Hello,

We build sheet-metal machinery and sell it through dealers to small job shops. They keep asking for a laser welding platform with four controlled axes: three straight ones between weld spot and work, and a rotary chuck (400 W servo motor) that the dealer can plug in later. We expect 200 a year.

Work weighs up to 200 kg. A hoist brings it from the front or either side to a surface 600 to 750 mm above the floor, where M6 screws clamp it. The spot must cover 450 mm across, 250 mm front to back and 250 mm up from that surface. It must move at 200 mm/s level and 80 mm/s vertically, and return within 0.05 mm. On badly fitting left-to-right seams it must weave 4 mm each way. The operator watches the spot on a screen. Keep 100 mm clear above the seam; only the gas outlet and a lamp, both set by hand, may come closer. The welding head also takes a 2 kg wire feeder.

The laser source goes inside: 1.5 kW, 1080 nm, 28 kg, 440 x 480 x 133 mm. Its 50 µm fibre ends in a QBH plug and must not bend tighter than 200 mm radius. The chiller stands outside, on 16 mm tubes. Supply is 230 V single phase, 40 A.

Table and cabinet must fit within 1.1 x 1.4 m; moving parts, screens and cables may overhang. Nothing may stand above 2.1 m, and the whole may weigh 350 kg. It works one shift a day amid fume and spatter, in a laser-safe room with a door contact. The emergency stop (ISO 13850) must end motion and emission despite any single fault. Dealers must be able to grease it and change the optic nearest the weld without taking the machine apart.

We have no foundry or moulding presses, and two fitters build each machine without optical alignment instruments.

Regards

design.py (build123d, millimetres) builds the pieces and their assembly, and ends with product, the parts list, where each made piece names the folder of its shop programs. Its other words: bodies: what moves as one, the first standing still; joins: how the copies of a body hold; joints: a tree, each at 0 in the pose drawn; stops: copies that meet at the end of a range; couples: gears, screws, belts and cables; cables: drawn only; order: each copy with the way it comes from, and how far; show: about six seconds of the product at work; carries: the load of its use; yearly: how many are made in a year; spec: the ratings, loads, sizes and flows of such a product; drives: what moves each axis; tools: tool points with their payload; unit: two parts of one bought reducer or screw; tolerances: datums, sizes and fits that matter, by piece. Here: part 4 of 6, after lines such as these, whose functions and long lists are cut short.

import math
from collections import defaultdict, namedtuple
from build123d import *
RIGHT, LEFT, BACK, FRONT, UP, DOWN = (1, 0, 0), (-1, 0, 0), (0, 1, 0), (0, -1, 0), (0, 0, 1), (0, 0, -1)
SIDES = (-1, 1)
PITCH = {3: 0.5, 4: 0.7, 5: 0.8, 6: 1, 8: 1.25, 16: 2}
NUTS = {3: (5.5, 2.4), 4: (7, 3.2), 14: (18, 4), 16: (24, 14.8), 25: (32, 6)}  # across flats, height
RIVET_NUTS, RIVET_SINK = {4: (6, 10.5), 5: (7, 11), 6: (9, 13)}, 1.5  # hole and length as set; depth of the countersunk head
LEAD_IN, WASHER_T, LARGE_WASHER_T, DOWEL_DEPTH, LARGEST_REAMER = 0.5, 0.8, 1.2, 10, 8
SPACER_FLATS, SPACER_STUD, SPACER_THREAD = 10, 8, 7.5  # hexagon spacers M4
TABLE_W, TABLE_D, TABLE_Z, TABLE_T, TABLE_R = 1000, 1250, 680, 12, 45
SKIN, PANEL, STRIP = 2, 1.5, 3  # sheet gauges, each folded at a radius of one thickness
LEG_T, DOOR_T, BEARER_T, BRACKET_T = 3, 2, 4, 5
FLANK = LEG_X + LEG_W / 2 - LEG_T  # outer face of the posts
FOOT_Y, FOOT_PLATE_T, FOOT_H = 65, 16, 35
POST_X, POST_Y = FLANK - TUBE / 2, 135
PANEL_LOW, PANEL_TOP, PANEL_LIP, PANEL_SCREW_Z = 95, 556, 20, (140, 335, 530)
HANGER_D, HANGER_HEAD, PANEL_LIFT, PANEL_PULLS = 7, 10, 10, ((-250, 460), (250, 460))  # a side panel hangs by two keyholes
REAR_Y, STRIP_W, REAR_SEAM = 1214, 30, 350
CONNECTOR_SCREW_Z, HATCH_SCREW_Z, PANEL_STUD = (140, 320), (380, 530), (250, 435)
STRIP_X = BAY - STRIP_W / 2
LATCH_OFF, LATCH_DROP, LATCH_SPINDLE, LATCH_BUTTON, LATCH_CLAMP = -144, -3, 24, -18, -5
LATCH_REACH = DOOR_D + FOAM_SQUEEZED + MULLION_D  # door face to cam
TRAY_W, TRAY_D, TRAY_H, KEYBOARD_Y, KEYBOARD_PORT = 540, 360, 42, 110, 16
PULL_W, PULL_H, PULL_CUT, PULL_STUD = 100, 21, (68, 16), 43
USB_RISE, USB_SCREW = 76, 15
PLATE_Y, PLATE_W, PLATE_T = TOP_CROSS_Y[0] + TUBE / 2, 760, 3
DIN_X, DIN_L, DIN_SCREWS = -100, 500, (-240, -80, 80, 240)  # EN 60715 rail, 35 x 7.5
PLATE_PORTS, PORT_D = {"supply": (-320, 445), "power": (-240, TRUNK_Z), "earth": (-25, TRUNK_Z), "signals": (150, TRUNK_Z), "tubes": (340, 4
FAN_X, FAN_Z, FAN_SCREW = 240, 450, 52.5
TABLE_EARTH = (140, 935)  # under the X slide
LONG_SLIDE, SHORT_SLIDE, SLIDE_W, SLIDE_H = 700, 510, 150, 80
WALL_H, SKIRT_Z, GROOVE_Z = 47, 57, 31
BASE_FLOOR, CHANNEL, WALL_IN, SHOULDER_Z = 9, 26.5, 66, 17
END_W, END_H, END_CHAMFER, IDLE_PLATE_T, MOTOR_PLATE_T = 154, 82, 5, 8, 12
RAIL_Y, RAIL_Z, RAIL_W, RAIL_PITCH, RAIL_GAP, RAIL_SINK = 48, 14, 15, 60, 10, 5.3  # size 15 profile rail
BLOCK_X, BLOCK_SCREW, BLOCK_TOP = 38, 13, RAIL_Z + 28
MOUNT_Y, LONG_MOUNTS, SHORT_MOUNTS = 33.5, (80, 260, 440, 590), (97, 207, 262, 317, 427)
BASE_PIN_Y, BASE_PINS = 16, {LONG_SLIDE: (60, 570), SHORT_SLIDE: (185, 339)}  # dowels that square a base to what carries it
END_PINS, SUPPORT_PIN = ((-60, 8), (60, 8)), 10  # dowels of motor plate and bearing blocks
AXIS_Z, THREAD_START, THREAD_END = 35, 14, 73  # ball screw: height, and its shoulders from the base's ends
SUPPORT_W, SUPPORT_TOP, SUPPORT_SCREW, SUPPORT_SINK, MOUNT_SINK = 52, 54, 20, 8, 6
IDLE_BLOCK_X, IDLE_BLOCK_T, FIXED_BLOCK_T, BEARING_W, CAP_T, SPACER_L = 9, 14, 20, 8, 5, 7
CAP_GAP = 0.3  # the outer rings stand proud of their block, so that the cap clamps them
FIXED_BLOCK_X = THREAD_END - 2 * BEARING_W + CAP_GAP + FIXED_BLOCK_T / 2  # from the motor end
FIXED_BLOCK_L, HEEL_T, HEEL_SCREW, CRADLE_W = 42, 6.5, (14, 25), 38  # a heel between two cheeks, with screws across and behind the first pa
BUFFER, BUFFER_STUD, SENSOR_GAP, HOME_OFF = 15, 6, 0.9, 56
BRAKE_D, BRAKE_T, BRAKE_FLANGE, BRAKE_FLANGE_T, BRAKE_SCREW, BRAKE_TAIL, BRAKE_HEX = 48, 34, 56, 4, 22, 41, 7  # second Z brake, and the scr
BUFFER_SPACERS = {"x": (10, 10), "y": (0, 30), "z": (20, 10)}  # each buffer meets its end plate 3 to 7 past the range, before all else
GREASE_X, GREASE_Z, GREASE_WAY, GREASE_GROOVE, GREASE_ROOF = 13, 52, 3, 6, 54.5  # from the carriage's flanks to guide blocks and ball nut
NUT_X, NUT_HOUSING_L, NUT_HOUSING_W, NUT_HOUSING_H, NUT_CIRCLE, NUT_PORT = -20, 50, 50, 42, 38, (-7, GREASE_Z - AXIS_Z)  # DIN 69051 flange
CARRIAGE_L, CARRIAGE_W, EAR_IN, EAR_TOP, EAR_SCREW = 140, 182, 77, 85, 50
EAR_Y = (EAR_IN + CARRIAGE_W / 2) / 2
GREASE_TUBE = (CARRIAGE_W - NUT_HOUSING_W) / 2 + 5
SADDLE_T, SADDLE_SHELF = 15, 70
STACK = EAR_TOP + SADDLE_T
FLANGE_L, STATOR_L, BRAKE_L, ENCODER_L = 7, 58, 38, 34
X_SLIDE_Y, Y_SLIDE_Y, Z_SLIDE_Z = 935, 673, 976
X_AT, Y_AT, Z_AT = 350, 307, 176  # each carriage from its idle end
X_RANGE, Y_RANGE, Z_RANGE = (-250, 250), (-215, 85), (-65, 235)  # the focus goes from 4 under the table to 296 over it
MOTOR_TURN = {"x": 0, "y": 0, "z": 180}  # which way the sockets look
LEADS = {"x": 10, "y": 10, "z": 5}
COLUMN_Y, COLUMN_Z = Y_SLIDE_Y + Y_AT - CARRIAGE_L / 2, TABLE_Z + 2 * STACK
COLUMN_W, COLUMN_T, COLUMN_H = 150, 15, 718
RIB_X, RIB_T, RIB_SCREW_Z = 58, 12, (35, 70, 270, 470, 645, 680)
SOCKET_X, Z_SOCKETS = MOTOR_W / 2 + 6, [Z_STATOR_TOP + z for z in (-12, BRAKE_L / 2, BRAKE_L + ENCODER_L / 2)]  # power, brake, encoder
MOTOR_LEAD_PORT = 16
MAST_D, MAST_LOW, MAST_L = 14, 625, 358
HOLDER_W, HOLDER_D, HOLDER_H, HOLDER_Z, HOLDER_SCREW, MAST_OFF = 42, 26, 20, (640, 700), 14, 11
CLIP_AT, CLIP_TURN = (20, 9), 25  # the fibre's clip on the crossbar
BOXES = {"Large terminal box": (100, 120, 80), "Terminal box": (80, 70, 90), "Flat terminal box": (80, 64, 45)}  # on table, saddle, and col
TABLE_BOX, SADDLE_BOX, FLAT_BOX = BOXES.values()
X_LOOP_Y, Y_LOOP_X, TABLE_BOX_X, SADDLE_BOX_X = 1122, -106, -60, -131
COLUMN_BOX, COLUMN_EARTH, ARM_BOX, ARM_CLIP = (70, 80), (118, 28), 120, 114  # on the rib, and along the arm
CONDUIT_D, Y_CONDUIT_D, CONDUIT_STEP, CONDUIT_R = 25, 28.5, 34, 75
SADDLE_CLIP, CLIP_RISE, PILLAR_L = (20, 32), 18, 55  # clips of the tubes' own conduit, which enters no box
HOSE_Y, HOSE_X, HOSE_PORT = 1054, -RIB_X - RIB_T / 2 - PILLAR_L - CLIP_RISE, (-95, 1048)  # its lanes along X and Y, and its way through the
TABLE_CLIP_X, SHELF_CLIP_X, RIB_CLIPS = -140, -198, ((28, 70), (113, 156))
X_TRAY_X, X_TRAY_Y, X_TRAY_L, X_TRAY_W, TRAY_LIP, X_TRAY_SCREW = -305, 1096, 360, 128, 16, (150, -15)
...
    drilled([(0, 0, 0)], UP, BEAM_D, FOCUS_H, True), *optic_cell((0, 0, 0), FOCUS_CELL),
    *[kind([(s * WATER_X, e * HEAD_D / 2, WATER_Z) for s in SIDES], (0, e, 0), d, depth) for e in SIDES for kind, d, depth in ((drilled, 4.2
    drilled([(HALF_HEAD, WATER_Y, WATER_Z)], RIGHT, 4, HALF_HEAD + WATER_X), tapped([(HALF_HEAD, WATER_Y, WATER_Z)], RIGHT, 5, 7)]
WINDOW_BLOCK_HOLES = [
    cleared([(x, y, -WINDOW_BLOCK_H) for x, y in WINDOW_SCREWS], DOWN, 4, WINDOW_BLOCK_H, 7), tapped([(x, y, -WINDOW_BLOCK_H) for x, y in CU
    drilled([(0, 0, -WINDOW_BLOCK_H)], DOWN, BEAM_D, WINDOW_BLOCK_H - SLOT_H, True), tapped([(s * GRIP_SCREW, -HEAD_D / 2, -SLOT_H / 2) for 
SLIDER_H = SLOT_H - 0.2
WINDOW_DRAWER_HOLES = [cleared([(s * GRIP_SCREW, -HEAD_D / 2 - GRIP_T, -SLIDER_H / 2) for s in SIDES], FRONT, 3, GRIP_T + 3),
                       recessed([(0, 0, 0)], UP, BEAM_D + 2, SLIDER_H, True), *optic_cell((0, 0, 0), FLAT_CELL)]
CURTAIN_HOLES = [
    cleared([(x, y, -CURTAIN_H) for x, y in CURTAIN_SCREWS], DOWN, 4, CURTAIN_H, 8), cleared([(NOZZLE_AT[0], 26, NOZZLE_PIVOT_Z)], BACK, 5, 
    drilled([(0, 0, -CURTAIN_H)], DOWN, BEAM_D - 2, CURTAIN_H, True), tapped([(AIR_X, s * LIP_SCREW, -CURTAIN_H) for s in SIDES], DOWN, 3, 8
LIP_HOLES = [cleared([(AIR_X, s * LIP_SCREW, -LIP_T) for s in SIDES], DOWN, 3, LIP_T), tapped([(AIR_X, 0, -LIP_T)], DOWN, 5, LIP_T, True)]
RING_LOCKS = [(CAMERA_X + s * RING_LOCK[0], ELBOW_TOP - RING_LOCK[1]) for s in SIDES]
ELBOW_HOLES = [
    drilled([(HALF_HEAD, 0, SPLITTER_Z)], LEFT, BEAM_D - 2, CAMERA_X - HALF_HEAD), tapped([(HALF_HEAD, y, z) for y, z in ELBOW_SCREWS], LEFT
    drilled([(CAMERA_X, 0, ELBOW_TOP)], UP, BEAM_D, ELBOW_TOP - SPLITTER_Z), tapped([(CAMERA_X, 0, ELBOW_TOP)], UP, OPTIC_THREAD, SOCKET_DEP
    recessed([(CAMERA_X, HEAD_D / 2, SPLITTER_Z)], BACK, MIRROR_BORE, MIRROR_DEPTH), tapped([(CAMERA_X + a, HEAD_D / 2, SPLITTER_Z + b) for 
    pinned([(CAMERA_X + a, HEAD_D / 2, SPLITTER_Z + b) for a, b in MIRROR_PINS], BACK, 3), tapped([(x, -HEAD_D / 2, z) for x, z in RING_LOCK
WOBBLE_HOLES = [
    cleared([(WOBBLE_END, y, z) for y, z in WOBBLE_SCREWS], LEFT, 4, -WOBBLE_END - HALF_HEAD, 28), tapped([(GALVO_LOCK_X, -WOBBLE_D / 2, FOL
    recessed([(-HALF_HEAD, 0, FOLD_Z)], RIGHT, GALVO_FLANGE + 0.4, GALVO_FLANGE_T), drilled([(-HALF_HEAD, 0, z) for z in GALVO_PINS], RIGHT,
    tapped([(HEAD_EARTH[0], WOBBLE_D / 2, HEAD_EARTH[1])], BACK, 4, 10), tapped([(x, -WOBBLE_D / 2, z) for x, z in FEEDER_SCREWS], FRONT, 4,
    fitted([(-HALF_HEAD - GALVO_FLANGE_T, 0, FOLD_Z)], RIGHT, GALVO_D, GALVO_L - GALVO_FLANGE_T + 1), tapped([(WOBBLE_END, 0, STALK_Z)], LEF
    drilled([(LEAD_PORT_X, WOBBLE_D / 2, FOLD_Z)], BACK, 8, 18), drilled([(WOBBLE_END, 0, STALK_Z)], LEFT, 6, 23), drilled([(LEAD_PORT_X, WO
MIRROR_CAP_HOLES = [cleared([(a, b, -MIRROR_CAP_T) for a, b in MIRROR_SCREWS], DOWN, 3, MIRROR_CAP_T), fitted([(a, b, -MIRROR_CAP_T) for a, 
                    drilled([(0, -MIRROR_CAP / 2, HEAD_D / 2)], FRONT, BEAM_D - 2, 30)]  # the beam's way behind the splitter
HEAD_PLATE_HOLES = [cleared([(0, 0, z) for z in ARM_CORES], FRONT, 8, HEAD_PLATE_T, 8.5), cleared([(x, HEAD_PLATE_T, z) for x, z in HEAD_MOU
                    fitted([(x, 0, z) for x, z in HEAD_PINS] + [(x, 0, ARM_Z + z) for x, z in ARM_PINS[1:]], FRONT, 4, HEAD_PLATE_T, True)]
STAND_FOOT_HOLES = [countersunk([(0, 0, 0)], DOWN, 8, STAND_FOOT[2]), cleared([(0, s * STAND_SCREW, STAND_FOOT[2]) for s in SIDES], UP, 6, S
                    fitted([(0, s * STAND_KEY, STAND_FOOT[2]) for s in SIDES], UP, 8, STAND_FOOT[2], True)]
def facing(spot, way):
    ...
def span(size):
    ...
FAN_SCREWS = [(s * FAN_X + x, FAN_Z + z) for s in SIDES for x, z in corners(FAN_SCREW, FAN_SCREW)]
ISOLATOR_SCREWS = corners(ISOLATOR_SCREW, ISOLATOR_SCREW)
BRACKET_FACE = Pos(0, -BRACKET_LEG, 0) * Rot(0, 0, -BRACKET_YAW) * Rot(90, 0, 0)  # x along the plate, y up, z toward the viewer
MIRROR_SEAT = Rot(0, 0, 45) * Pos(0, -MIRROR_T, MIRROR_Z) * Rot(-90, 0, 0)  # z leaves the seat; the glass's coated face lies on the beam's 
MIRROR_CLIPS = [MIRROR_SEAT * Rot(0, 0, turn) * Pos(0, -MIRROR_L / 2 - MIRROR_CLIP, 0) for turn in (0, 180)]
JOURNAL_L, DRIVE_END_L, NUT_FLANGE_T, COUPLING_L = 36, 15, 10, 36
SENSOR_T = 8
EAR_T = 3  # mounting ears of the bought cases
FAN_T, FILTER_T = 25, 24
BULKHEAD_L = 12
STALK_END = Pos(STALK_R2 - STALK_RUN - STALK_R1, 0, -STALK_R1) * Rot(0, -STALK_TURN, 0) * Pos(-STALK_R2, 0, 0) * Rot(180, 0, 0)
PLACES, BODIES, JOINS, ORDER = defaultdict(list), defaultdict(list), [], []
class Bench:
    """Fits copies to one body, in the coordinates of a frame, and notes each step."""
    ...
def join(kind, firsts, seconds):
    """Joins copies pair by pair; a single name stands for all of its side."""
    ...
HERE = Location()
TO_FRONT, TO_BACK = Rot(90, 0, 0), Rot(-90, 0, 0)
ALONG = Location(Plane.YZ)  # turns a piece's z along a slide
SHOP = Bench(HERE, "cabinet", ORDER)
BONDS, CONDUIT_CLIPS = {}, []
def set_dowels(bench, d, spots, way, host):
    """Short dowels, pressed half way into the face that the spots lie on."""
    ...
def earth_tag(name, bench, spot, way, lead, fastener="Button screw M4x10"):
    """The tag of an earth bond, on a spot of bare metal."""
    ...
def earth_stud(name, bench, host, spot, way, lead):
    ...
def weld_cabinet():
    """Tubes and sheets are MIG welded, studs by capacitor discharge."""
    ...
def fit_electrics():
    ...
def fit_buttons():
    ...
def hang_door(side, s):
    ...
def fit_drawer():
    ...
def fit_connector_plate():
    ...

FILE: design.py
def close_cabinet():
    back = SHOP.at(Pos(0, REAR_Y, 0))
    panel = back.aside()
    earth_stud("rear panel", panel, panel.one("Rear panel", HERE, BACK), (-130, 0, FAN_Z), FRONT, DOWN)
    panel.put("Fan", [Pos(s * FAN_X, -FAN_T, FAN_Z) * TO_BACK for s in SIDES], FRONT)  # blows inward
    panel.put("Fan filter", [Pos(s * FAN_X, PANEL, FAN_Z) * TO_BACK for s in SIDES], BACK)
    panel.drive("Cap screw M4x40", [(x, PANEL + EAR_T, z) for x, z in FAN_SCREWS], BACK)
    panel.drive("Washer M4", [(x, -FAN_T, z) for x, z in FAN_SCREWS], FRONT)
    panel.drive("Nylon nut M4", [(x, -FAN_T - WASHER_T, z) for x, z in FAN_SCREWS], FRONT)
    back.mount("rear panel", panel, BACK)
    back.drive("Button screw M5x14", [(s * STRIP_X, PANEL, z) for s in SIDES for z in HATCH_SCREW_Z], BACK)
    posts, (*screws, hanger) = span(TABLE_D - 2 * POST_Y), PANEL_SCREW_Z
    for s in SIDES:
        flank = SHOP.at(Pos(s * FLANK, TABLE_D / 2, 0) * Rot(0, 0, -90 * s))
        sheet, name = flank.aside(), "right panel" if s > 0 else "left panel"
        earth_stud(name, sheet, sheet.one("Side panel", HERE, BACK), (PANEL_STUD[0], 0, PANEL_STUD[1]), FRONT, DOWN)
        sheet.put("Panel pull", [Pos(x, PANEL, z) * Rot(0, 0, 180) * TO_FRONT for x, z in PANEL_PULLS], BACK)
        sheet.drive("Nut M3", [(x + e * PULL_STUD, 0, z) for x, z in PANEL_PULLS for e in SIDES], FRONT)
        flank.drive("Hanger screw", [(x, 0, hanger) for x in posts], BACK)
        flank.mount(name, sheet, [(0, 0, PANEL_LIFT), (0, 6, 0), (0, 0, -PANEL_LIFT), (0, 150, 0)])
        flank.drive("Button screw M5x14", [(x, PANEL, z) for x in posts for z in screws], BACK)
    top = TABLE.aside()
    table = top.one("Table", HERE, UP)
    join("snap", top.drive("Table grommet", [(*STAND_PORT, 0), (*HOSE_PORT, 0)], UP), table)
    join("snap", top.drive("Large table grommet", [(TABLE_BOX_X, X_LOOP_Y, 0)], UP), table)
    earth_tag("table", top, (*TABLE_EARTH, -TABLE_T), DOWN, RIGHT)
    TABLE.mount("table", top, UP)
    TABLE.fasten("Countersunk screw M6x20", BED_SCREWS)
    TABLE.fasten("Countersunk screw M6x25", TABLE_SCREWS)


TABLE = SHOP.at(Pos(0, 0, TABLE_Z))
Slide = namedtuple("Slide", "bench length at travel mounts carrier")
SLIDES = {
    "x": Slide(SHOP.at(Pos(-X_AT, X_SLIDE_Y, TABLE_Z)), LONG_SLIDE, X_AT, X_RANGE, LONG_MOUNTS, "Table-1"),
    "y": Slide(SHOP.at(Pos(0, Y_SLIDE_Y, TABLE_Z + STACK) * Rot(0, 0, 90), "x carriage"), SHORT_SLIDE, Y_AT, Y_RANGE, Y_MOUNTS, "X saddle-1"),
    "z": Slide(SHOP.at(Location(Plane((0, COLUMN_Y, Z_SLIDE_Z), UP, FRONT)), "y carriage"), SHORT_SLIDE, Z_AT, Z_RANGE, Z_MOUNTS, "Column plate-1")}
DRIVE_PARTS = {}


def sensor_stations(axis):
    """Lower limit, home and upper limit; each senses the edge of the carriage's wing. Z homes first, and upward."""
    slide = SLIDES[axis]
    low, high = (slide.at + end + s * (CARRIAGE_L / 2 + 2) for s, end in zip(SIDES, slide.travel))
    return low, high - HOME_OFF if axis == "z" else low + HOME_OFF, high


def build_screw_set(axis, bench):
    slide, spin, carriage = SLIDES[axis], f"{axis} screw", f"{axis} carriage"
    kit = bench.aside()
    line = kit.at(Pos(0, 0, AXIS_Z) * ALONG)
    shoulder, flange = slide.length - THREAD_END, slide.at + NUT_X - NUT_HOUSING_L / 2
    screw = line.copy(f"{axis.upper()} ball screw", Pos(0, 0, shoulder) * Rot(180, 0, 0), spin)
    nut = line.at(Pos(0, 0, flange), carriage)
    line.step([screw, nut.copy(f"{axis.upper()} ball nut")], BACK)
    nut.one("Nut housing", HERE, UP, slide.length)
    nut.drive("Cap screw M5x20", [(a, b, -NUT_FLANGE_T) for a, b in NUT_SCREWS], DOWN)
    support = line.aside()
    seat = support.at(Pos(0, 0, slide.length - FIXED_BLOCK_X - FIXED_BLOCK_T / 2))
    seat.one("Fixed block", HERE, UP)
    for k in range(2):
        ring = Pos(0, 0, shoulder + k * BEARING_W)
        support.step([support.copy("Thrust bearing outer ring", ring), support.copy("Thrust bearing inner ring", ring, spin)], UP, 50)
    cap = seat.at(Pos(0, 0, FIXED_BLOCK_T + CAP_GAP))
    cap.one("Bearing cap", HERE, UP, 50)
    cap.fasten("Cap screw M4x12", BEARING_CAP_HOLES[0])
    line.mount(f"{axis} fixed bearing", support, UP, 80)
    line.one("Bearing spacer", Pos(0, 0, shoulder + 2 * BEARING_W), UP, 60, spin)
    line.one("Bearing nut", Pos(0, 0, shoulder + 2 * BEARING_W + SPACER_L), UP, 60, spin)
    coupling = line.one("Coupling", Pos(0, 0, shoulder + JOURNAL_L), UP, 60, spin)
    ring = Pos(0, 0, THREAD_START - BEARING_W)
    inner = line.step([line.copy("Idle bearing inner ring", ring, spin), line.copy("Idle bearing outer ring", ring)], DOWN, 40)[0]
    clip = line.one("Circlip", ring * Pos(0, 0, -1), DOWN, 20, spin)
    line.one("Idle block", Pos(0, 0, IDLE_BLOCK_X - IDLE_BLOCK_T / 2), DOWN, 40)
    JOINS.extend([[coupling, screw, "clamp"], [inner, screw, "press"], [clip, screw, "snap"]])  # the journal is k5
    bench.mount(f"{axis} screw set", kit, UP)
    bench.drive("Cap screw M5x45", support_spots(slide.length, SUPPORT_SCREW, SUPPORT_TOP - SUPPORT_SINK), UP)
    bench.drive("Cap screw M5x14", heel_spots(slide.length, BASE_FLOOR + HEEL_T), UP)
    return coupling


def fit_second_brake(nose):
    """Plate and brake go on over the tail of the Z screw."""
    brake, over_tail = nose.at(Pos(0, AXIS_Z, IDLE_PLATE_T)), [(0, 0, 50), (0, 150, 0)]
    nose.one("Brake plate", HERE, over_tail)
    nose.fasten("Button screw M4x16", IDLE_PLATE_HOLES[0], 30)
    brake.one("Second brake", HERE, over_tail)
    brake.drive("Button screw M4x10", [(x, y, BRAKE_FLANGE_T) for x, y in corners(BRAKE_SCREW, BRAKE_SCREW)], UP)


def build_slide(axis):
    slide = SLIDES[axis]
    bench, length = slide.bench, slide.length
    size = "Long" if length == LONG_SLIDE else "Short"
    rider = bench.at(Pos(slide.at, 0, 0), f"{axis} carriage")
    set_dowels(bench, 6, [(x, BASE_PIN_Y, 0) for x in BASE_PINS[length]], UP, slide.carrier)
    base = bench.one(f"{size} slide base", HERE, UP)
    set_dowels(bench, 6, support_spots(length, SUPPORT_PIN, BASE_FLOOR), UP, base)
    set_dowels(bench, 6, [(length, y, z) for y, z in END_PINS], RIGHT, base)
    bench.drive("Cap screw M6x20", [(x, s * MOUNT_Y, RAIL_Z - MOUNT_SINK) for x in slide.mounts for s in SIDES], UP)
    bench.put(f"{size} guide rail", [Pos(length / 2, s * RAIL_Y, RAIL_Z) for s in SIDES], UP)
    bench.drive("Cap screw M4x16", [(x, s * RAIL_Y, RAIL_Z + RAIL_W - RAIL_SINK) for x in rail_stations(length) for s in SIDES], UP)
    for end in (1, -1):
        rider.put(f"{size} guide block", [Pos(end * BLOCK_X, s * RAIL_Y, RAIL_Z) * Rot(0, 0, 90 + 90 * end) for s in SIDES],
                  [(RAIL_GAP - 40 - slide.at - end * BLOCK_X, 0, 0), (0, 0, 120)])
    coupling = build_screw_set(axis, bench)
    rider.one("Carriage", HERE, UP)
    for holes in CARRIAGE_SCREWS:
        rider.fasten("Cap screw M4x12", holes)
    rider.fasten("Cap screw M5x16", CARRIAGE_NUT_SCREWS)
    for holes, spacer in zip(BUFFER_HOLES, BUFFER_SPACERS[axis]):
        stop = rider.at(facing(*holes.spots, holes.way))
        if spacer:
            stop.one(f"Hexagon spacer {spacer}", HERE, UP, 30)
        stop.one("Buffer", Pos(0, 0, spacer), UP, 30)
    for s in SIDES:
        rider.drive("Grease nipple", [(x, s * CARRIAGE_W / 2, GREASE_Z) for x in span(2 * GREASE_X)], (0, s, 0), 20)
    rider.drive("Nut grease nipple", [(0, -CARRIAGE_W / 2, GREASE_Z)], FRONT, 90)
    groove = [Location(Plane((x, SLIDE_W / 2, GROOVE_Z), LEFT, BACK)) for x in sensor_stations(axis)]
    for place in groove:
        bench.one("Square nut M3", place * Pos(0, 0, -3.3), RIGHT, length + 10 - place.position.X)
    bench.put("Proximity sensor", groove, BACK, 30)
    bench.put("Cap screw M3x12", [place * Pos(0, 0, SENSOR_T) for place in groove], BACK, 30)
    end = bench.at(Pos(length, 0, 0) * ALONG)
    end.one("Motor plate", HERE, UP)
    end.drive("Button screw M4x20", [(y, z, MOTOR_PLATE_T) for y, z in BASE_ENDS], UP)
    motor, kind = end.at(Pos(0, AXIS_Z, MOTOR_PLATE_T) * Rot(0, 0, MOTOR_TURN[axis])), "Brake motor" if axis == "z" else "Motor"
    rotor, stator = motor.copy(f"{kind} rotor", body=f"{axis} screw"), motor.copy(f"{kind} stator", Pos(0, 0, FLANGE_L))
    brake = [motor.copy("Brake motor brake", Pos(0, 0, FLANGE_L + STATOR_L))] if axis == "z" else []
    encoder = motor.copy(f"{kind} encoder", Pos(0, 0, FLANGE_L + STATOR_L + BRAKE_L * len(brake)))
    motor.step([motor.copy(f"{kind} flange"), stator, rotor, *brake, encoder], UP)
    motor.drive("Cap screw M5x16", [(a, b, FLANGE_L) for a, b in MOTOR_SCREWS], UP, 160)
    join("clamp", coupling, rotor)
    DRIVE_PARTS[axis] = [stator, rotor]
    bench.one(f"{size} slide cover", HERE, UP)
    end.drive("Button screw M4x20", [(y, z, MOTOR_PLATE_T) for y, z in COVER_ENDS], UP)
    nose = bench.at(Rot(0, 0, 180) * ALONG)
    if axis == "z":
        fit_second_brake(nose)
    else:
        nose.one("Idle plate", HERE, BACK)
        nose.fasten("Button screw M4x16", IDLE_PLATE_HOLES[0], 30)
    join("press", rider.drive("Dowel 6x20", [(0, s * EAR_Y, EAR_TOP - DOWEL_DEPTH) for s in SIDES], UP), f"Carriage-{len(PLACES['Carriage'])}")
    return rider.at(Pos(0, 0, EAR_TOP))


COLUMN = SHOP.at(Pos(0, COLUMN_Y, COLUMN_Z), "y carriage")
HEAD = SHOP.at(Pos(HEAD_X, HEAD_Y, HEAD_Z), "z carriage")
WINDOW_Z, CURTAIN_Z = -FOCUS_H, -FOCUS_H - WINDOW_BLOCK_H
PLUG_Z = HEAD_H + NECK_H + COLLAR_H + SOCKET_H
CAMERA_Z = ELBOW_TOP + RING_H + LENS_TUBE_H
NOZZLE = Pos(*NOZZLE_AT) * Rot(0, NOZZLE_TILT, 0)
ARM_Y = HEAD_BACK + HEAD_PLATE_T


def raise_column(saddle):
    tower = COLUMN.aside()
    plate = tower.one("Column plate", HERE, UP)
    join("snap", tower.drive("Column grommet", [(SOCKET_X, COLUMN_T, z) for z in Z_SOCKETS[:2]], BACK), plate)
    tower.put("Column rib", [Pos(s * RIB_X - RIB_T / 2, COLUMN_T, 0) * ALONG for s in SIDES], BACK)
    tower.fasten("Cap screw M6x20", COLUMN_HOLES[0])
    set_dowels(tower, 6, [(x, y, 0) for x, y in COLUMN_PINS], DOWN, plate)
    earth_tag("column", tower, (-RIB_X - RIB_T / 2, COLUMN_T + COLUMN_EARTH[0], COLUMN_EARTH[1]), LEFT, UP)
    foot = Bench(saddle.frame, saddle.body, tower.steps)
    foot.one("Column foot", HERE, DOWN)
    foot.fasten("Cap screw M6x20", COLUMN_FOOT_HOLES[-2])
    COLUMN.mount("column", tower, UP)
    saddle.fasten("Cap screw M6x20", SADDLE_HOLES[0])


def seat_optic(bench, piece, depth, dome=UP):
    """Drops a lens into the cell whose mouth is the bench's origin, and screws its ring down. Its dome looks at the parallel beam."""
    rim = OPTIC_T - depth - CELL_SEAT
    bench.one(piece, facing((0, 0, rim - OPTIC_T if dome == UP else rim), dome), UP, 60)
    bench.one("Lens ring", Pos(0, 0, rim), UP, 60)


def fit_mirror(bench, place, piece, host):
    """Two spring clips hold the glass on its milled seat, and two dowels clock the cap."""
    port = bench.at(place)
    cell = port.aside()
    cell.one("Mirror cap", HERE, UP)
    glass = cell.at(MIRROR_SEAT).one(piece, HERE, UP, 60)
    for clip in MIRROR_CLIPS:
        join("clamp", cell.at(clip).one("Mirror clip", HERE, UP, 60), glass)
        cell.at(clip).one("Button screw M3x6", Pos(0, 0, MIRROR_CLIP_T), UP, 60)
    set_dowels(port, 3, [(a, b, 0) for a, b in MIRROR_PINS], DOWN, host)
    port.mount(piece.lower(), cell, DOWN, 80)
    port.fasten("Cap screw M3x14", MIRROR_CAP_HOLES[0])


def fit_nozzle(bench):
    lance = bench.aside()
    tube = lance.at(body="nozzle")
    lance.one("Nozzle holder", HERE, FRONT)
    nozzle = tube.one("Gas nozzle", HERE, DOWN)
    lance.drive("Nozzle thumb screw", [(0, -NOZZLE_D / 2 - 10, 0)], FRONT)
    valve = tube.one("Flow valve", Pos(0, 0, NOZZLE_ABOVE), UP, 30)
    gland, _ = tube.step([tube.copy(piece, Pos(0, 0, -NOZZLE_BELOW)) for piece in ("Nozzle gland", "Gland seal")], DOWN, 30)
    join("press", [valve, gland], nozzle)
    lance.one("Nozzle tip", HERE, DOWN, body="nozzle tip")
    bench.mount("gas nozzle", lance, FRONT, 100)


def build_head(saddle):
    head = HEAD.aside()
    body = head.one("Head body", HERE, UP)
    fit_mirror(head, Location(Plane((HALF_HEAD, FOLD_Y, FOLD_Z), DOWN, LEFT)), "Fold mirror", body)
    fit_mirror(head, Location(Plane((0, HEAD_D / 2, SPLITTER_Z), LEFT, FRONT)), "Beam splitter", body)
    for piece, screws in (("Upper head cover", UPPER_COVER_SCREWS), ("Lower head cover", LOWER_COVER_SCREWS)):
        head.one(piece, Pos(0, HEAD_FACE, 0) * TO_FRONT, FRONT)
        head.drive("Cap screw M3x8", [(x, -HEAD_D / 2, z) for x, z in screws], FRONT)
    elbow = head.one("Camera elbow", HERE, RIGHT)
    head.drive("Cap screw M4x50", [(ELBOW_SINK - HALF_HEAD, y, z) for y, z in ELBOW_SCREWS], LEFT, 90)
    fit_mirror(head, Location(Plane((CAMERA_X, HEAD_D / 2, SPLITTER_Z), RIGHT, FRONT)), "Camera mirror", elbow)
    drive = head.aside()
    drive.one("Wobble housing", HERE, UP)
    galvo = drive.at(Pos(-HALF_HEAD, 0, FOLD_Z) * ALONG)
    galvo.step([galvo.copy("Galvo case"), galvo.copy("Galvo mirror", Rot(0, 0, 45), "wobble mirror")], UP, 60)
    drive.drive("Set screw M4x12", [(GALVO_LOCK_X, -GALVO_D / 2 - 12, FOLD_Z)], FRONT)
    drive.drive("Cap screw M4x12", [(x, -WOBBLE_D / 2, z) for x, z in FEEDER_SCREWS], FRONT)  # take a wire feeder's bracket
    earth_tag("head", drive, (HEAD_EARTH[0], WOBBLE_D / 2, HEAD_EARTH[1]), BACK, LEFT)
    set_dowels(head, 3, [(-HALF_HEAD, 0, z) for z in GALVO_PINS], LEFT, body)
    head.mount("wobble drive", drive, LEFT, 80)
    head.fasten("Cap screw M4x30", WOBBLE_HOLES[0])
    stack = head.at(Pos(0, FOLD_Y, HEAD_H))
    stack.one("Collimator neck", HERE, UP)
    seat_optic(stack.at(Pos(0, 0, NECK_H)), "Collimating lens", DEEP_CELL, DOWN)
    stack.one("Collimator collar", Pos(0, 0, NECK_H), UP)
    stack.step([stack.copy(piece, Pos(0, 0, NECK_H + COLLAR_H)) for piece in ("Fibre socket", "Socket lock ring", "Socket seal", "Socket contacts")], UP)
    head.step([head.copy("Fibre plug", Pos(0, FOLD_Y, PLUG_Z))], UP, turn={"at": stack.point(0, 0, 0), "axis": UP, "angle": 90})
    focus = head.aside()
    focus.one("Focus block", HERE, UP)
    seat_optic(focus, "Focusing lens", FOCUS_CELL)
    focus.drive("Screw plug", [(s * WATER_X, -HEAD_D / 2, WATER_Z) for s in SIDES], FRONT)
    focus.drive("Screw plug", [(HALF_HEAD, WATER_Y, WATER_Z)], RIGHT)
    focus.drive("Push-in fitting", [(s * WATER_X, HEAD_D / 2, WATER_Z) for s in SIDES], BACK)
    head.mount("focus block", focus, DOWN, 80)
    head.fasten("Cap screw M4x40", FOCUS_HOLES[0])
    window = head.at(Pos(0, 0, WINDOW_Z))
    window.one("Window block", HERE, DOWN)
    window.fasten("Cap screw M4x35", WINDOW_BLOCK_HOLES[0])
    slot = window.at(Pos(0, 0, (SLIDER_H - SLOT_H) / 2))
    slider = slot.aside()
    slider.one("Window drawer", HERE, UP)
    seat_optic(slider, "Protective window", FLAT_CELL)
    slider.one("Window seal", Pos(0, 0, SEAL_CORD / 2 - SEAL_GROOVE[1]), UP, 30)  # keeps fume from the focusing lens
    slot.mount("window drawer", slider, FRONT, 80)
    slot.fasten("Drawer thumb screw", WINDOW_DRAWER_HOLES[0])
    curtain = head.at(Pos(0, 0, CURTAIN_Z))
    curtain.one("Air curtain", HERE, DOWN)
    curtain.fasten("Cap screw M4x25", CURTAIN_HOLES[0])
    lip = curtain.at(Pos(0, 0, -CURTAIN_H))
    lip.one("Curtain lip", HERE, DOWN)
    lip.fasten("Cap screw M3x12", LIP_HOLES[0])
    lip.fasten("Air fitting", LIP_HOLES[1])
    fit_nozzle(head.at(NOZZLE))
    curtain.fasten("Cap screw M5x20", CURTAIN_HOLES[1])
    eye = head.at(Pos(CAMERA_X, 0, 0))
    for piece, z in (("Camera ring", ELBOW_TOP), ("Camera lens", ELBOW_TOP + RING_H), ("Camera", CAMERA_Z)):
        eye.one(piece, Pos(0, 0, z), UP)
    nipple = math.sqrt((OPTIC_THREAD / 2) ** 2 - (RING_LOCK[0] - 1.2) ** 2)
    head.drive("Set screw M3x12", [(x, -nipple - 12, z) for x, z in RING_LOCKS], FRONT)
    arm = HEAD.aside()
    profile = arm.one("Head arm", Pos(0, ARM_Y, ARM_Z) * TO_BACK, UP)
    for y, z in [*[(ARM_BOX - ear, ARM_CORES[0]) for ear in box_ears(FLAT_BOX)], (ARM_CLIP, ARM_CORES[1])]:
        arm.one("Slot nut M4", Location(Plane((SLOT_LIP - PROFILE / 2, ARM_Y + y, z), BACK, LEFT)), FRONT, 220)
    for y, way in ((ARM_Y, FRONT), (ARM_Y + ARM_L, BACK)):
        set_dowels(arm, 4, [(x, y, ARM_Z + z) for x, z in ARM_PINS], way, profile)
    flange = arm.at(Pos(0, HEAD_BACK, 0))
    set_dowels(flange, 4, [(x, 0, z) for x, z in HEAD_PINS], FRONT, flange.one("Head plate", HERE, FRONT))
    flange.fasten("Cap screw M8x20", HEAD_PLATE_HOLES[0])
    plate = Bench(saddle.frame, saddle.body, arm.steps)
    plate.one("Z saddle", HERE, DOWN)
    plate.fasten("Cap screw M8x20", Z_SADDLE_HOLES[-2])
    HEAD.mount("arm", arm, FRONT)
    saddle.fasten("Cap screw M6x20", SADDLE_HOLES[0])
    HEAD.mount("head", head, FRONT)
    HEAD.at(Pos(0, HEAD_BACK, 0)).fasten("Cap screw M4x20", HEAD_PLATE_HOLES[1])
    stalk = HEAD.at(Pos(WOBBLE_END, 0, STALK_Z))
    stalk.one("Gooseneck", HERE, LEFT, 60)
    tip = stalk.at(STALK_END * Pos(0, 0, STALK_TAIL))
    lamp = tip.aside()
    lamp.one("Lamp housing", HERE, UP)
    lamp.one("LED module", Pos(0, 0, LAMP_L), UP, 60)
    tip.mount("lamp", lamp, UP, 40)


def fit_box(bench, name):
    bench.one(name, HERE, UP, 60)
    bench.drive("Cap screw M4x12", [(x, 0, EAR_T) for x in box_ears(BOXES[name])], UP, 30)
    return bench


def fit_conduit_clip(bench, on_pillar=True):
    if on_pillar:
        bench.one(f"Hexagon spacer {PILLAR_L}", HERE, UP, 30)
        bench = bench.at(Pos(0, 0, PILLAR_L))
    bench.one("Conduit clip", HERE, UP, 30)
    bench.drive("Button screw M4x8" if on_pillar else "Button screw M4x12", [(0, 0, EAR_T)], UP, 40)
    CONDUIT_CLIPS.append(bench.at(Pos(0, 0, CLIP_RISE)))

def fit_y_tray(saddle):
    tray, pillar = saddle.at(Pos(0, 0, SADDLE_T)), (SHELF_CLIP_X, HOSE_Y - X_SLIDE_Y)
    tray.one("Y conduit tray", HERE, LEFT)
    tray.drive("Button screw M4x8", [(HOSE_X, Y_TRAY_SCREW, SKIN)], UP)
    fit_conduit_clip(tray.at(Pos(*pillar, SKIN)))
    tray.drive("Nylon nut M4", [(*pillar, 0)], DOWN, 15)
    fit_conduit_clip(tray.at(Pos(HOSE_X, -Y_TRAY_SCREW, SKIN) * Rot(0, 0, -90)), False)
    box = fit_box(tray.at(Pos(SADDLE_BOX_X, X_LOOP_Y - X_SLIDE_Y, SKIN) * Rot(0, 0, 90)), "Terminal box")
    box.drive("Nylon nut M4", [(x, 0, -SKIN) for x in box_ears(SADDLE_BOX)], DOWN, 15)


def fit_x_tray():
    *screws, clip = [(x, y, SKIN) for x, y, _ in X_TRAY_SCREWS]
    TABLE.one("X conduit tray", Pos(X_TRAY_X, X_TRAY_Y, 0), UP)
    TABLE.drive("Button screw M4x8", screws, UP)
    fit_conduit_clip(TABLE.at(Pos(*clip) * Rot(0, 0, 180)), False)
    fit_box(TABLE.at(Pos(TABLE_BOX_X, X_LOOP_Y, 0) * Rot(0, 0, 90)), "Large terminal box")


def on_rib(y, z, along):
    return COLUMN.at(Location(Plane((-RIB_X - RIB_T / 2, COLUMN_T + y, z), along, LEFT)))


def on_arm(y, z, along):
    return HEAD.at(Location(Plane((-PROFILE / 2, ARM_Y + y, z), along, LEFT)))


def fit_mast():
    back = COLUMN.at(Pos(0, COLUMN_T, 0))
    for z in HOLDER_Z:
        holder = back.at(Pos(0, 0, z))
        holder.one("Mast holder", HERE, BACK)
        holder.fasten("Cap screw M5x40", HOLDER_HOLES[0])
    back.one("Mast", Pos(0, MAST_OFF, MAST_LOW), UP)
    back.drive("Cap screw M5x16", [(0, MAST_OFF + MAST_D / 2 + 16, z) for z in HOLDER_Z], BACK)
    top = back.at(Pos(0, MAST_OFF, MAST_LOW + MAST_L))
    top.one("Crossbar", HERE, UP)
    top.drive("Button screw M5x10", [(0, 0, STRIP)], UP)
    clip = top.at(Pos(*CLIP_AT, STRIP) * Rot(0, 0, 180 + CLIP_TURN))
    clip.one("Fibre clip", HERE, UP)
    clip.drive("Button screw M4x10", [(0, 0, 1)], UP)
    clip.drive("Nylon nut M4", [(0, 0, -STRIP)], DOWN)
    return clip


MONITORS = {"Large monitor": (BIG_MONITOR, BIG_Z, BIG_OFF, BIG_VESA), "Small monitor": (SMALL_MONITOR, SMALL_Z, SMALL_OFF, SMALL_VESA)}


def monitor_back(name):
    _, z, off, _ = MONITORS[name]
    return SHOP.at(Pos(STAND_X + PROFILE / 2, STAND_Y, z) * BRACKET_FACE * Pos(off, 0, 0))


def fit_monitors():
    corner = TABLE.at(Pos(STAND_X, STAND_Y, 0))
    stand = corner.aside()
    foot = stand.one("Post foot", HERE, UP)
    join("press", stand.drive("Dowel 8x20", [(0, s * STAND_KEY, 0) for s in SIDES], UP), foot)
    post = stand.one("Monitor post", Pos(0, 0, STAND_FOOT[2]), UP)
    stand.fasten("Countersunk screw M8x30", STAND_FOOT_HOLES[0])
    corner.mount("monitor post", stand, UP)
    corner.fasten("Cap screw M6x20", STAND_FOOT_HOLES[1])
    for name, (_, z, _, vesa) in MONITORS.items():
        face = SHOP.at(Pos(STAND_X + PROFILE / 2, STAND_Y, z))
        for drop in sorted(BRACKET_SCREWS):
            face.one("Slot nut M6", Location(Plane((-SLOT_LIP, 0, drop), UP, RIGHT)), UP, STAND_H)
        face.one("Monitor bracket", HERE, RIGHT)
        face.drive("Cap screw M6x16", [(BRACKET_T, 0, drop) for drop in BRACKET_SCREWS], RIGHT)
        screen = monitor_back(name)
        screen.step([screen.copy(name), screen.copy(f"{name} screen")], UP)
        screen.drive("Button screw M4x10", [(x, y, -BRACKET_T) for x, y in corners(vesa / 2, vesa / 2)], DOWN)
    join("press", corner.one("Post cap", Pos(0, 0, STAND_FOOT[2] + STAND_H), UP), post)


BUTTONS = {"Start button": "green", "Reset button": "yellow", "Halt button": "red", "Stop button": "red"}
weld_cabinet()
fit_electrics()
fit_buttons()
hang_door("left", -1)
hang_door("right", 1)
fit_drawer()
fit_connector_plate()
close_cabinet()
fit_x_tray()
x_saddle = build_slide("x")
x_saddle.one("X saddle", HERE, UP)
x_saddle.fasten("Cap screw M6x20", SADDLE_HOLES[0])
y_saddle = build_slide("y")
fit_y_tray(x_saddle)
raise_column(y_saddle)
build_head(build_slide("z"))
FIBRE_CLIP = fit_mast()
COLUMN_JUNCTION = fit_box(on_rib(*COLUMN_BOX, UP), "Flat terminal box")
ARM_JUNCTION = fit_box(on_arm(ARM_BOX, ARM_CORES[0], BACK), "Flat terminal box")
for seat in (on_rib(*RIB_CLIPS[0], BACK), on_rib(*RIB_CLIPS[1], UP), on_arm(ARM_CLIP, ARM_CORES[1], DOWN)):
    fit_conduit_clip(seat)
fit_monitors()


# ---- Bill of materials

STEEL, SHEET, ZINC_SHEET, STAINLESS = "mild steel S235", "steel DC01", "galvanised steel DX51D", "stainless steel 304"
ALLOY, EXTRUDED = "aluminium 6061-T6", "aluminium 6063-T6"
GREY, WHITE, ORANGE_RED = "#45454a paint", "#ececee paint", "#d5301c paint"
SATIN, PALE, RED, BLUE, BLACK = "anodised aluminium", "#e6e6e8 paint", "#b8121f anodised aluminium", "#1c2596 anodised aluminium", "#151517 anodised aluminium"
MADE = {
    (STEEL, GREY): ["Frame post", "Top side tube", "Low side tube", "Top cross tube", "Low cross tube", "Brow tube", "Mullion", "Foot plate", "Drawer bearer"],
    (STEEL, "bright steel"): ["Bed pad"],
    (STEEL, WHITE): ["Pivot bar"],
    (SHEET, GREY): ["Leg front", "Control leg front", "Leg cheek", "Sill", "Apron ledge", "Front apron", "Rear apron", "Panel strip"],
    (SHEET, WHITE): ["Left door", "Right door", "Side panel", "Rear panel", "Connector plate"],
    (SHEET, ORANGE_RED): ["Drawer front", "Drawer tray"],
    (STEEL, "#b4b4b6 paint"): ["Monitor bracket"],
    (ZINC_SHEET, "zinc steel"): ["Floor", "Electrical plate"],
    (STAINLESS, "stainless steel"): ["Button plate", "Mast", "Crossbar", "X conduit tray", "Y conduit tray"],
    ("acrylic", "#a08650 plastic"): ["Door window"],
    ("FR4", "green plastic"): ["Output board"],
    ("steel C45", "blackened steel"): ["Bearing spacer"],
    ("copper", "copper"): ["Gas nozzle", "Nozzle tip"],
    (EXTRUDED, SATIN): ["Long slide base", "Short slide base", "Head arm", "Monitor post"],
    (EXTRUDED, PALE): ["Long slide cover", "Short slide cover"],
    (ALLOY, "#dcdce0 polished aluminium"): ["Table", "Collimator neck", "Lamp housing"],
    (ALLOY, RED): ["Idle plate", "Brake plate", "Motor plate"],
    (ALLOY, BLUE): ["Collimator collar", "Window drawer"],
    (ALLOY, BLACK): ["Air curtain", "Curtain lip", "Nozzle holder", "Mirror cap", "Idle block", "Fixed block", "Bearing cap"],
    (ALLOY, SATIN): ["Nut housing", "Carriage", "X saddle", "Column foot", "Z saddle", "Column plate", "Column rib", "Mast holder", "Post foot", "Head plate",
                     "Head body", "Upper head cover", "Lower head cover", "Wobble housing", "Focus block", "Window block", "Camera elbow", "Camera ring"]}
PIECES = {name: {"folder": name.lower().replace(" ", "_"), "material": material, "finish": finish} for (material, finish), names in MADE.items() for name in names}


def thread(male, d, start, end, pitch=None, spots=((0, 0),)):
    return [{"male": male, "d": d, "pitch": pitch or PITCH[d], "from": [x, y, start], "to": [x, y, end]} for x, y in spots]


def buy(name, what, material, finish, grams, threads=()):
    PIECES[name] = {"bought": what, "material": material, "finish": finish, "grams": grams, **({"threads": list(threads)} if threads else {})}


NIPPLE = thread(True, OPTIC_THREAD, -RELIEF_W, -NIPPLE_L, OPTIC_PITCH)
for piece, male, spot, top, depth in (("Head body", [], (0, FOLD_Y), HEAD_H, SOCKET_DEPTH), ("Camera elbow", [], (CAMERA_X, 0), ELBOW_TOP, SOCKET_DEPTH),
                                      ("Collimator neck", NIPPLE, (0, 0), NECK_H, DEEP_CELL), ("Collimator collar", NIPPLE, (0, 0), COLLAR_H, SOCKET_DEPTH),
                                      ("Camera ring", NIPPLE, (0, 0), RING_H, SOCKET_DEPTH)):
    PIECES[piece]["threads"] = male + thread(False, OPTIC_THREAD, top, top - depth, OPTIC_PITCH, [spot])
PIECES["Lamp housing"]["threads"] = thread(False, LAMP_THREAD, LAMP_L, LAMP_L - LED_L - 2, 1) + thread(False, 10, 0, LAMP_FLOOR - 1, 1)
PIECES["Foot plate"]["threads"] = thread(False, 16, 0, FOOT_PLATE_T, spots=[(0, FOOT_Y)])


def mirror_pin_positions(table, zone):
    return {"general": "ISO 2768-mK", "features": [{"at": list(Vector(spot) - Vector(h.way) * h.depth / 2), "d": h.d, "size": "H7", "position": zone}
                                                   for h in table if h.kind == "fit" and h.d == 3 for spot in h.spots]}


TOLERANCES = {"Mirror cap": mirror_pin_positions(MIRROR_CAP_HOLES, CAP_PIN_ZONE), "Head body": mirror_pin_positions(HEAD_BODY_HOLES, BODY_PIN_ZONE),
              "Camera elbow": mirror_pin_positions(ELBOW_HOLES, BODY_PIN_ZONE)}

STANDARDS = {"Cap screw": "ISO4762", "Button screw": "ISO7380", "Countersunk screw": "ISO10642", "Set screw": "ISO4026", "Nut": "ISO4032",
             "Nylon nut": "ISO10511", "Washer": "ISO7089", "Clinch nut": "CLINCH", "Dowel": "ISO2338"}
for piece in PLACES:
    family, _, size = piece.rpartition(" ")
    if family in STANDARDS and piece not in PIECES:
        PIECES[piece] = {"bought": f"{STANDARDS[family]} {size}", "finish": "ground steel" if family == "Dowel" else "zinc steel"}
PIECES["Window seal"] = {"bought": "ORING 34x1.5"}
PIECES["Idle bearing inner ring"] = PIECES["Idle bearing outer ring"] = {"bought": "BEARING 6000"}

buy("Pivot screw", "shoulder screw ISO 7379 8 x 16, M6", "steel", "blackened steel", 13, thread(True, 6, 0, -11))
buy("Pivot bush", "flanged plain bush 8 x 10 x 5.5, flange 15, plastic", "acetal", "black plastic", 0.4)
buy("Pivot spacer", "nylon spacer 8.2 x 12 x 6", "pa66", "black plastic", 0.4)
buy("Pivot washer", "nylon washer 8.2 x 14 x 2", "pa66", "black plastic", 0.2)
buy("Large washer", "penny washer M4, 16 x 1.2", "steel", "zinc steel", 1.7)
for m, grams in ((4, 1.3), (5, 1.9), (6, 3.7)):
    end = -RIVET_NUTS[m][1]
    buy(f"Rivet nut M{m}", f"blind rivet nut M{m}, countersunk head, knurled, sheet 1.5-4, steel", "steel", "zinc steel", grams, thread(False, m, end + m + 0.5, end))
    PIECES[f"Rivet nut M{m}"]["set"] = True
buy("Toothed washer", "toothed lock washer DIN 6797 M4", "spring steel", "zinc steel", 0.1)
buy("Weld stud M4", "weld stud M4 x 10, capacitor discharge", "mild steel", "copper", 1.1, thread(True, 4, 0.8, 10))
buy("Square nut M3", "square nut DIN 562 M3", "steel", "zinc steel", 0.35, thread(False, 3, 0, 1.8))
buy("Standoff", "brass board spacer M3 x 10, stud and tapped end", "brass", "brass", 2.2, thread(True, 3, 0, -6) + thread(False, 3, 10, 4))
SPACER_LENGTHS = sorted({PILLAR_L, *[length for pair in BUFFER_SPACERS.values() for length in pair if length]})
for length in SPACER_LENGTHS:
    buy(f"Hexagon spacer {length}", f"steel hexagon pillar M4 x {length}, {SPACER_FLATS} across flats, stud and tapped end", "steel", "zinc steel", round(0.68 * length),
        thread(True, 4, 0, -SPACER_STUD) + thread(False, 4, length, length - SPACER_THREAD))
buy("Hanger screw", "keyhole hanger screw M5 x 12, shoulder 7 x 2, head 10", "steel", "zinc steel", 4, thread(True, 5, 0, -12))
buy("Drawer thumb screw", "captive knurled thumb screw M3 x 20", "stainless steel", "stainless steel", 3, thread(True, 3, 0, -20))
buy("Nozzle thumb screw", "knurled thumb screw M4 x 10 with nylon tip", "stainless steel", "stainless steel", 5, thread(True, 4, 0, -10))
buy("Grease nipple", "funnel grease nipple DIN 3405, M5", "steel", "zinc steel", 1.5, thread(True, 5, 0, -5))
buy("Nut grease nipple", f"funnel grease nipple M5 with feed tube 3 x {GREASE_TUBE:g}", "steel", "zinc steel", 4, thread(True, 5, 0, -5))
buy("Circlip", "shaft circlip DIN 471 10 x 1, groove 9.6 x 1.1", "spring steel", "blackened steel", 0.4)
for m in (4, 6):
    buy(f"Slot nut M{m}", f"T-slot nut for profile, slot 8, M{m}, steel", "mild steel", "zinc steel", 14, thread(False, m, 1.2, -6.4))
buy("Lock nut M14", "lock nut M14 x 1", "brass", "nickel", 4, thread(False, 14, 0, NUTS[14][1], 1))
buy("Lock nut M25", "lock nut M25 x 1.5", "brass", "nickel", 19, thread(False, 25, 0, NUTS[25][1], 1.5))
buy("Button nut", "fixing ring M22 x 1.5 for push buttons", "pa66", "grey plastic", 2, thread(False, 22, 0, 5, 1.5))
buy("Foot stud", "machine foot, stem M16 x 80, nylon pad 80", "zinc steel", "blackened steel", 189, thread(True, 16, 0, 80))
buy("Foot base", "machine foot, stem M16 x 80, nylon pad 80", "pa6", "black plastic", 70)

for size, length in (("Long", LONG_SLIDE), ("Short", SHORT_SLIDE)):
    guide = f"profile rail and carriage 15, standard, {length - 2 * RAIL_GAP} long, 11.4 kN, top grease port"
    buy(f"{size} guide rail", guide, "bearing steel", "ground steel", round(1.45 * (length - 2 * RAIL_GAP)))
    buy(f"{size} guide block", guide, "bearing steel", "ground steel", 180, thread(False, 4, 28, 23, spots=corners(BLOCK_SCREW, BLOCK_SCREW)))
NUT_LENGTH = {10: 57, 5: 50}
for axis, slide in SLIDES.items():
    lead, threaded = LEADS[axis], slide.length - THREAD_START - THREAD_END
    screw = f"ball screw and nut 16 x {lead}, thread {threaded} long" + (f", idle end with a hexagon tail {BRAKE_HEX} x {BRAKE_TAIL}" if axis == "z" else "")
    buy(f"{axis.upper()} ball screw", screw, "bearing steel", "bright steel", round(1.55 * threaded),
        thread(True, 16, 0, threaded, lead) + thread(True, 12, -JOURNAL_L, -21, 1))
    buy(f"{axis.upper()} ball nut", screw, "bearing steel", "grey steel", 230, thread(False, 16, -NUT_FLANGE_T, NUT_LENGTH[lead] - NUT_FLANGE_T, lead))
buy("Thrust bearing inner ring", "angular contact ball bearing 7001, 12 x 28 x 8, sealed", "bearing steel", "bright steel", 7)
buy("Thrust bearing outer ring", "angular contact ball bearing 7001, 12 x 28 x 8, sealed", "bearing steel", "bright steel", 15)
buy("Bearing nut", "square bearing nut M12 x 1, 19 x 8, with locking screw and brass pad", "steel", "blackened steel", 15, thread(False, 12, 0, 8, 1))
buy("Coupling", "flexible disc coupling 32 x 36, clamp hubs 10 and 14, 6 N m", "aluminium", "aluminium", 65)
buy("Buffer", f"rubber buffer 15 x 15 with stud M4 x {BUFFER_STUD}", "rubber", "black rubber", 5, thread(True, 4, 0, -BUFFER_STUD))
buy("Proximity sensor", "inductive proximity sensor, flat, 24 V NPN NC, 4 mm", "pbt", "black plastic", 8)
for kind, motor in (("Motor", "AC servo motor 400 W, 60 flange, 1.27 N m, 3000 rpm, 230 V, 17-bit encoder"),
                    ("Brake motor", "AC servo motor 400 W, 60 flange, 1.27 N m, 3000 rpm, 230 V, 17-bit encoder, 24 V spring brake")):
    for part, material, finish, grams in (("flange", "aluminium", "black paint", 80), ("stator", "steel", "aluminium", 650),
                                          ("rotor", "steel", "bright steel", 340), ("encoder", "pbt", "black plastic", 130)):
        buy(f"{kind} {part}", motor, material, finish, grams)
buy("Brake motor brake", motor, "steel", "black paint", 450)
buy("Second brake", f"spring-applied brake 24 V 7 W, 1 N m, flange 56, whose disc slides on a hexagon shaft of {BRAKE_HEX}", "steel", "black paint", 480)

LATCH = "flush push-button cabinet latch 26 x 84 with cam"
buy("Latch body", LATCH, "zinc", "#77797b paint", 95, thread(False, 4, -16, -8, spots=[(0, LATCH_CLAMP)]))
buy("Latch lever", LATCH, "zinc", "#8a8c8e paint", 28, thread(False, 4, -LATCH_REACH - 2.8, 7 - LATCH_REACH))
buy("Latch button", LATCH, "abs", "#d3202c plastic", 1)
buy("Latch cam", "latch cam 42 x 3, square hole", "steel", "zinc steel", 17)
buy("Latch clamp", "rear clamp of a flush latch", "steel", "zinc steel", 20)
buy("Foam strip", "self-adhesive EPDM foam tape 15 x 3", "foam", "black rubber", 3)
for name, use in (("Drawer pull", "drawer"), ("Panel pull", "panel")):
    buy(name, f"flush {use} pull 100 x 21 with two M3 studs", "zinc", "chrome", 55, thread(True, 3, 0, -8, spots=[(s * PULL_STUD, 0) for s in SIDES]))
buy("Cabinet runner", "keyboard drawer ball slide 27 x 350, opens 245, with a 20 N hold-in detent", "zinc steel", "zinc steel", 104)
buy("Drawer runner", "keyboard drawer ball slide 27 x 350, opens 245, with a 20 N hold-in detent", "zinc steel", "zinc steel", 78)
buy("Keyboard", "USB keyboard 360 x 130", "abs", "black plastic", 450)
buy("Post cap", "end cap for a 40 x 40 profile, with barbed peg", "pa6", "light grey plastic", 6)
buy("Fibre clip", "nylon P-clip 8 mm, 10 wide, M4", "pa66", "white plastic", 1)

for name, colour in BUTTONS.items():
    stop = name == "Stop button"
    unit = "keyed mushroom emergency stop switch, head 40, hole 22, 2 NC, 24 V" if stop else f"industrial push button 22 mm, momentary, {colour}, 1 NO + 1 NC"
    buy(f"{name} barrel", unit, "pa66", "chrome", 12, thread(True, 22, 0, -14, 1.5))
    buy(f"{name} {'head' if stop else 'cap'}", unit, "pc", f"{colour} plastic", 24 if stop else 3)
    buy(f"{name} contacts", unit, "pa66", "grey plastic", 28)
buy("Stop button lock", unit, "brass", "chrome", 4)
buy("USB socket", "panel-mount USB A socket with lead", "pvc", "black plastic", 12, thread(False, 3, 0, -8, spots=[(s * USB_SCREW, 0) for s in SIDES]))
buy("Servo drive", "AC servo drive 400 W, 230 V, 2.8 A rated, 8.5 A peak, two-channel safe torque off", "aluminium", "dark grey plastic", 900)
buy("Motion controller", "four-axis motion controller, 24 V, step and direction, laser 0-10 V", "aluminium", "black paint", 500)
buy("Wobble controller", "wobble controller 24 V 3 W, waveform +-5 V to 300 Hz, with rail clip", "pa66", "grey plastic", 150)
ISOLATOR = "rotary main switch 2-pole 63 A, 230 V, four-hole panel mounting, padlockable, with unswitched earth terminal"
buy("Isolator", ISOLATOR, "pa66", "grey plastic", 230, thread(False, 4, -PANEL, -14, spots=ISOLATOR_SCREWS))
buy("Isolator plate", ISOLATOR, "pa66", "yellow plastic", 35)
buy("Isolator handle", ISOLATOR, "pa66", "red plastic", 20)
buy("DIN rail", f"DIN rail 35 x 7.5, {DIN_L} long", "steel", "zinc steel", 180)
buy("Leakage breaker", "residual-current circuit breaker 2-pole 63 A, 30 mA, type F, 230 V, with rail clip", "pa66", "white plastic", 220)
buy("Breaker", "circuit breaker 2-pole C40, 230 V, with rail clip", "pa66", "white plastic", 220)
buy("Drive breaker", "circuit breaker 2-pole C10, 230 V, with rail clip", "pa66", "white plastic", 220)
buy("Control breaker", "circuit breaker 2-pole C6, 230 V, with rail clip", "pa66", "white plastic", 220)
for name, channel in (("Contactor", 1), ("Second contactor", 2)):
    buy(name, f"contactor K{channel} 50 A, coil 24 V, linked NC feedback contact, with rail clip", "pa66", "grey plastic", 420)
buy("Safety relay", "two-channel safety relay 24 V, 7 NO + 1 NC, monitored reset and feedback loop, with rail clip", "pa66", "yellow plastic", 380)
buy("Power supply", "power supply 230 V to 24 V 120 W, 5 A, with rail clip", "aluminium", "aluminium", 600)
buy("Terminal row", "row of finger-safe terminal blocks 10 mm2 with earth bar, with rail clip", "pa66", "grey plastic", 170)
buy("Cable ring", "open cable ring 60 x 90, 10 wide, for one M4 screw", "pa66", "grey plastic", 10)
buy("Gas valve", "solenoid gas valve 2/2, 24 V 5 W, 6 mm push-in ports", "brass", "brass", 260)
buy("Air valve", "solenoid air valve 2/2 with throttle, 24 V 5 W, 6 mm push-in ports", "brass", "brass", 260)
buy("Earth tag", "ring terminal M4, 6 mm2", "copper", "tin", 2)
buy("Laser source", "fibre laser source 1.5 kW, 1080 nm, water-cooled, 230 V, 19 inch 3 U", "aluminium", "dark grey paint", 28000)
buy("Computer", "industrial computer 230 V 200 W", "steel", "black paint", 7000)
buy("Fan", "axial fan 120 x 120 x 25, 24 V 4 W, 135 m3/h", "pbt", "black plastic", 170)
buy("Fan filter", "filter housing for a 120 mm fan, with changeable fine filter, ePM1 50%", "abs", "black plastic", 110)
buy("Mains gland", "cable gland M25 x 1.5, nylon", "pa6", "black plastic", 20, thread(True, 25, 0, -BULKHEAD_L, 1.5))
buy("Chuck socket", "circular panel socket M25, 12 pins, for the rotary axis", "zinc", "nickel", 50, thread(True, 25, 0, -BULKHEAD_L, 1.5))
buy("Interlock socket", "circular panel socket M25, 6 pins, for room door and chiller flow contacts", "zinc", "nickel", 50, thread(True, 25, 0, -BULKHEAD_L, 1.5))
buy("Water union", "push-in bulkhead union M25 x 1.5, 16 mm tube", "brass", "nickel", 95, thread(True, 25, 0, -BULKHEAD_L, 1.5))
buy("Bulkhead union", "push-in bulkhead union M14 x 1, 6 mm tube", "brass", "nickel", 22, thread(True, 14, 0, -BULKHEAD_L, 1))
for name, hole, panel in (("Plate grommet", PORT_D, PLATE_T), ("Fibre grommet", PORT_D, PANEL), ("Drawer grommet", KEYBOARD_PORT, PANEL),
                          ("Table grommet", STAND_PORT_D, TABLE_T), ("Large table grommet", PORT_D, TABLE_T), ("Column grommet", MOTOR_LEAD_PORT, COLUMN_T)):
    buy(name, f"rubber grommet for a {hole} mm hole, {panel} mm panel", "rubber", "black rubber", round(hole / 8))
for (name, size), grams in zip(BOXES.items(), (380, 260, 140)):
    buy(name, "flanged terminal box {} x {} x {} with plug-in terminals and conduit glands".format(*size), "abs", "black plastic", grams)
buy("Conduit clip", f"conduit holder for {CONDUIT_D} mm corrugated conduit, ribbed, for one M4 screw", "pa66", "black plastic", 8)
for name, what, grams in (("Large monitor", "monitor 21.5 inch, 230 V, VESA 100", 2900), ("Small monitor", "camera monitor 8 inch, 24 V, VESA 75", 650)):
    vesa = MONITORS[name][3]
    buy(name, what, "abs", "#1c1c1e plastic", 0.85 * grams, thread(False, 4, 0, 8, spots=corners(vesa / 2, vesa / 2)))
    buy(f"{name} screen", what, "pet", "#060607 plastic", 0.15 * grams)

buy("Collimating lens", f"plano-convex lens 30 mm, f {COLLIMATOR_F}, coated fused silica", "glass", "clear", 8)
buy("Focusing lens", f"plano-convex lens 30 mm, f {FOCAL_LENGTH}, coated fused silica", "glass", "clear", 7)
buy("Protective window", "protective window 30 x 4, coated fused silica", "glass", "clear", 6)
buy("Fold mirror", "laser mirror 30 x 26 x 3, 1080 nm", "glass", "chrome", 8)
buy("Beam splitter", "dichroic plate 30 x 26 x 3, passes 1080 nm", "glass", "clear", 8)
buy("Camera mirror", "front-surface mirror 30 x 26 x 3", "glass", "chrome", 9)
buy("Mirror clip", "optic spring clip 12 x 0.2 for 3 mm glass, M3", "spring steel", "stainless steel", 0.2)
PIECES["Mirror clip"]["flexible"] = True
buy("Lens ring", "optic retaining ring M32 x 1 with PTFE nose", "ptfe", "black plastic", 5, thread(True, OPTIC_THREAD, 5, 9.5, OPTIC_PITCH))
buy("Galvo case", "galvanometer motor 22 mm with dowelled flange, mirror and built-in driver, 24 V, 0.01 N m", "steel", "black paint", 70)
buy("Galvo mirror", "galvanometer motor 22 mm with dowelled flange, mirror and built-in driver, 24 V, 0.01 N m", "steel", "chrome", 15)
RECEIVER = "QBH receiver M32 x 1 with bayonet lock, dust seal and interlock contacts"
buy("Fibre socket", RECEIVER, "stainless steel", "stainless steel", 420, NIPPLE)
buy("Socket lock ring", RECEIVER, "aluminium", "aluminium", 21)
buy("Socket seal", RECEIVER, "rubber", "black rubber", 0.3)
buy("Socket contacts", RECEIVER, "brass", "brass", 1)
buy("Fibre plug", "QBH fibre plug, water-cooled, 50 um core", "stainless steel", "chrome", 380)
buy("Camera lens", "camera lens tube f 100, M32 x 1 to C-mount, with X-Y centring screws", "aluminium", "black paint", 190, NIPPLE + thread(True, 25.4, LENS_TUBE_H, LENS_TUBE_H + 4, 0.794))
buy("Camera", "CCD camera with movable crosshair, C-mount, 24 V 2 W", "aluminium", "#26262b paint", 240, thread(False, 25.4, 0, 6, 0.794))
buy("Gooseneck", "gooseneck 10 mm x 350, M10x1 both ends, holds 0.6 N m", "steel", "chrome", 145,
    [{"male": True, "d": 10, "pitch": 1, "from": list(a), "to": list(b)}
     for a, b in (((0, 0, 0), (10, 0, 0)), [(STALK_END * Pos(0, 0, STALK_TAIL + z)).position for z in (0, 10)])])
buy("LED module", "blue LED spot module M44 x 1 with 60 degree lens, 24 V 3 W", "pc", "clear", 15, thread(True, LAMP_THREAD, 0, -LED_L, 1))
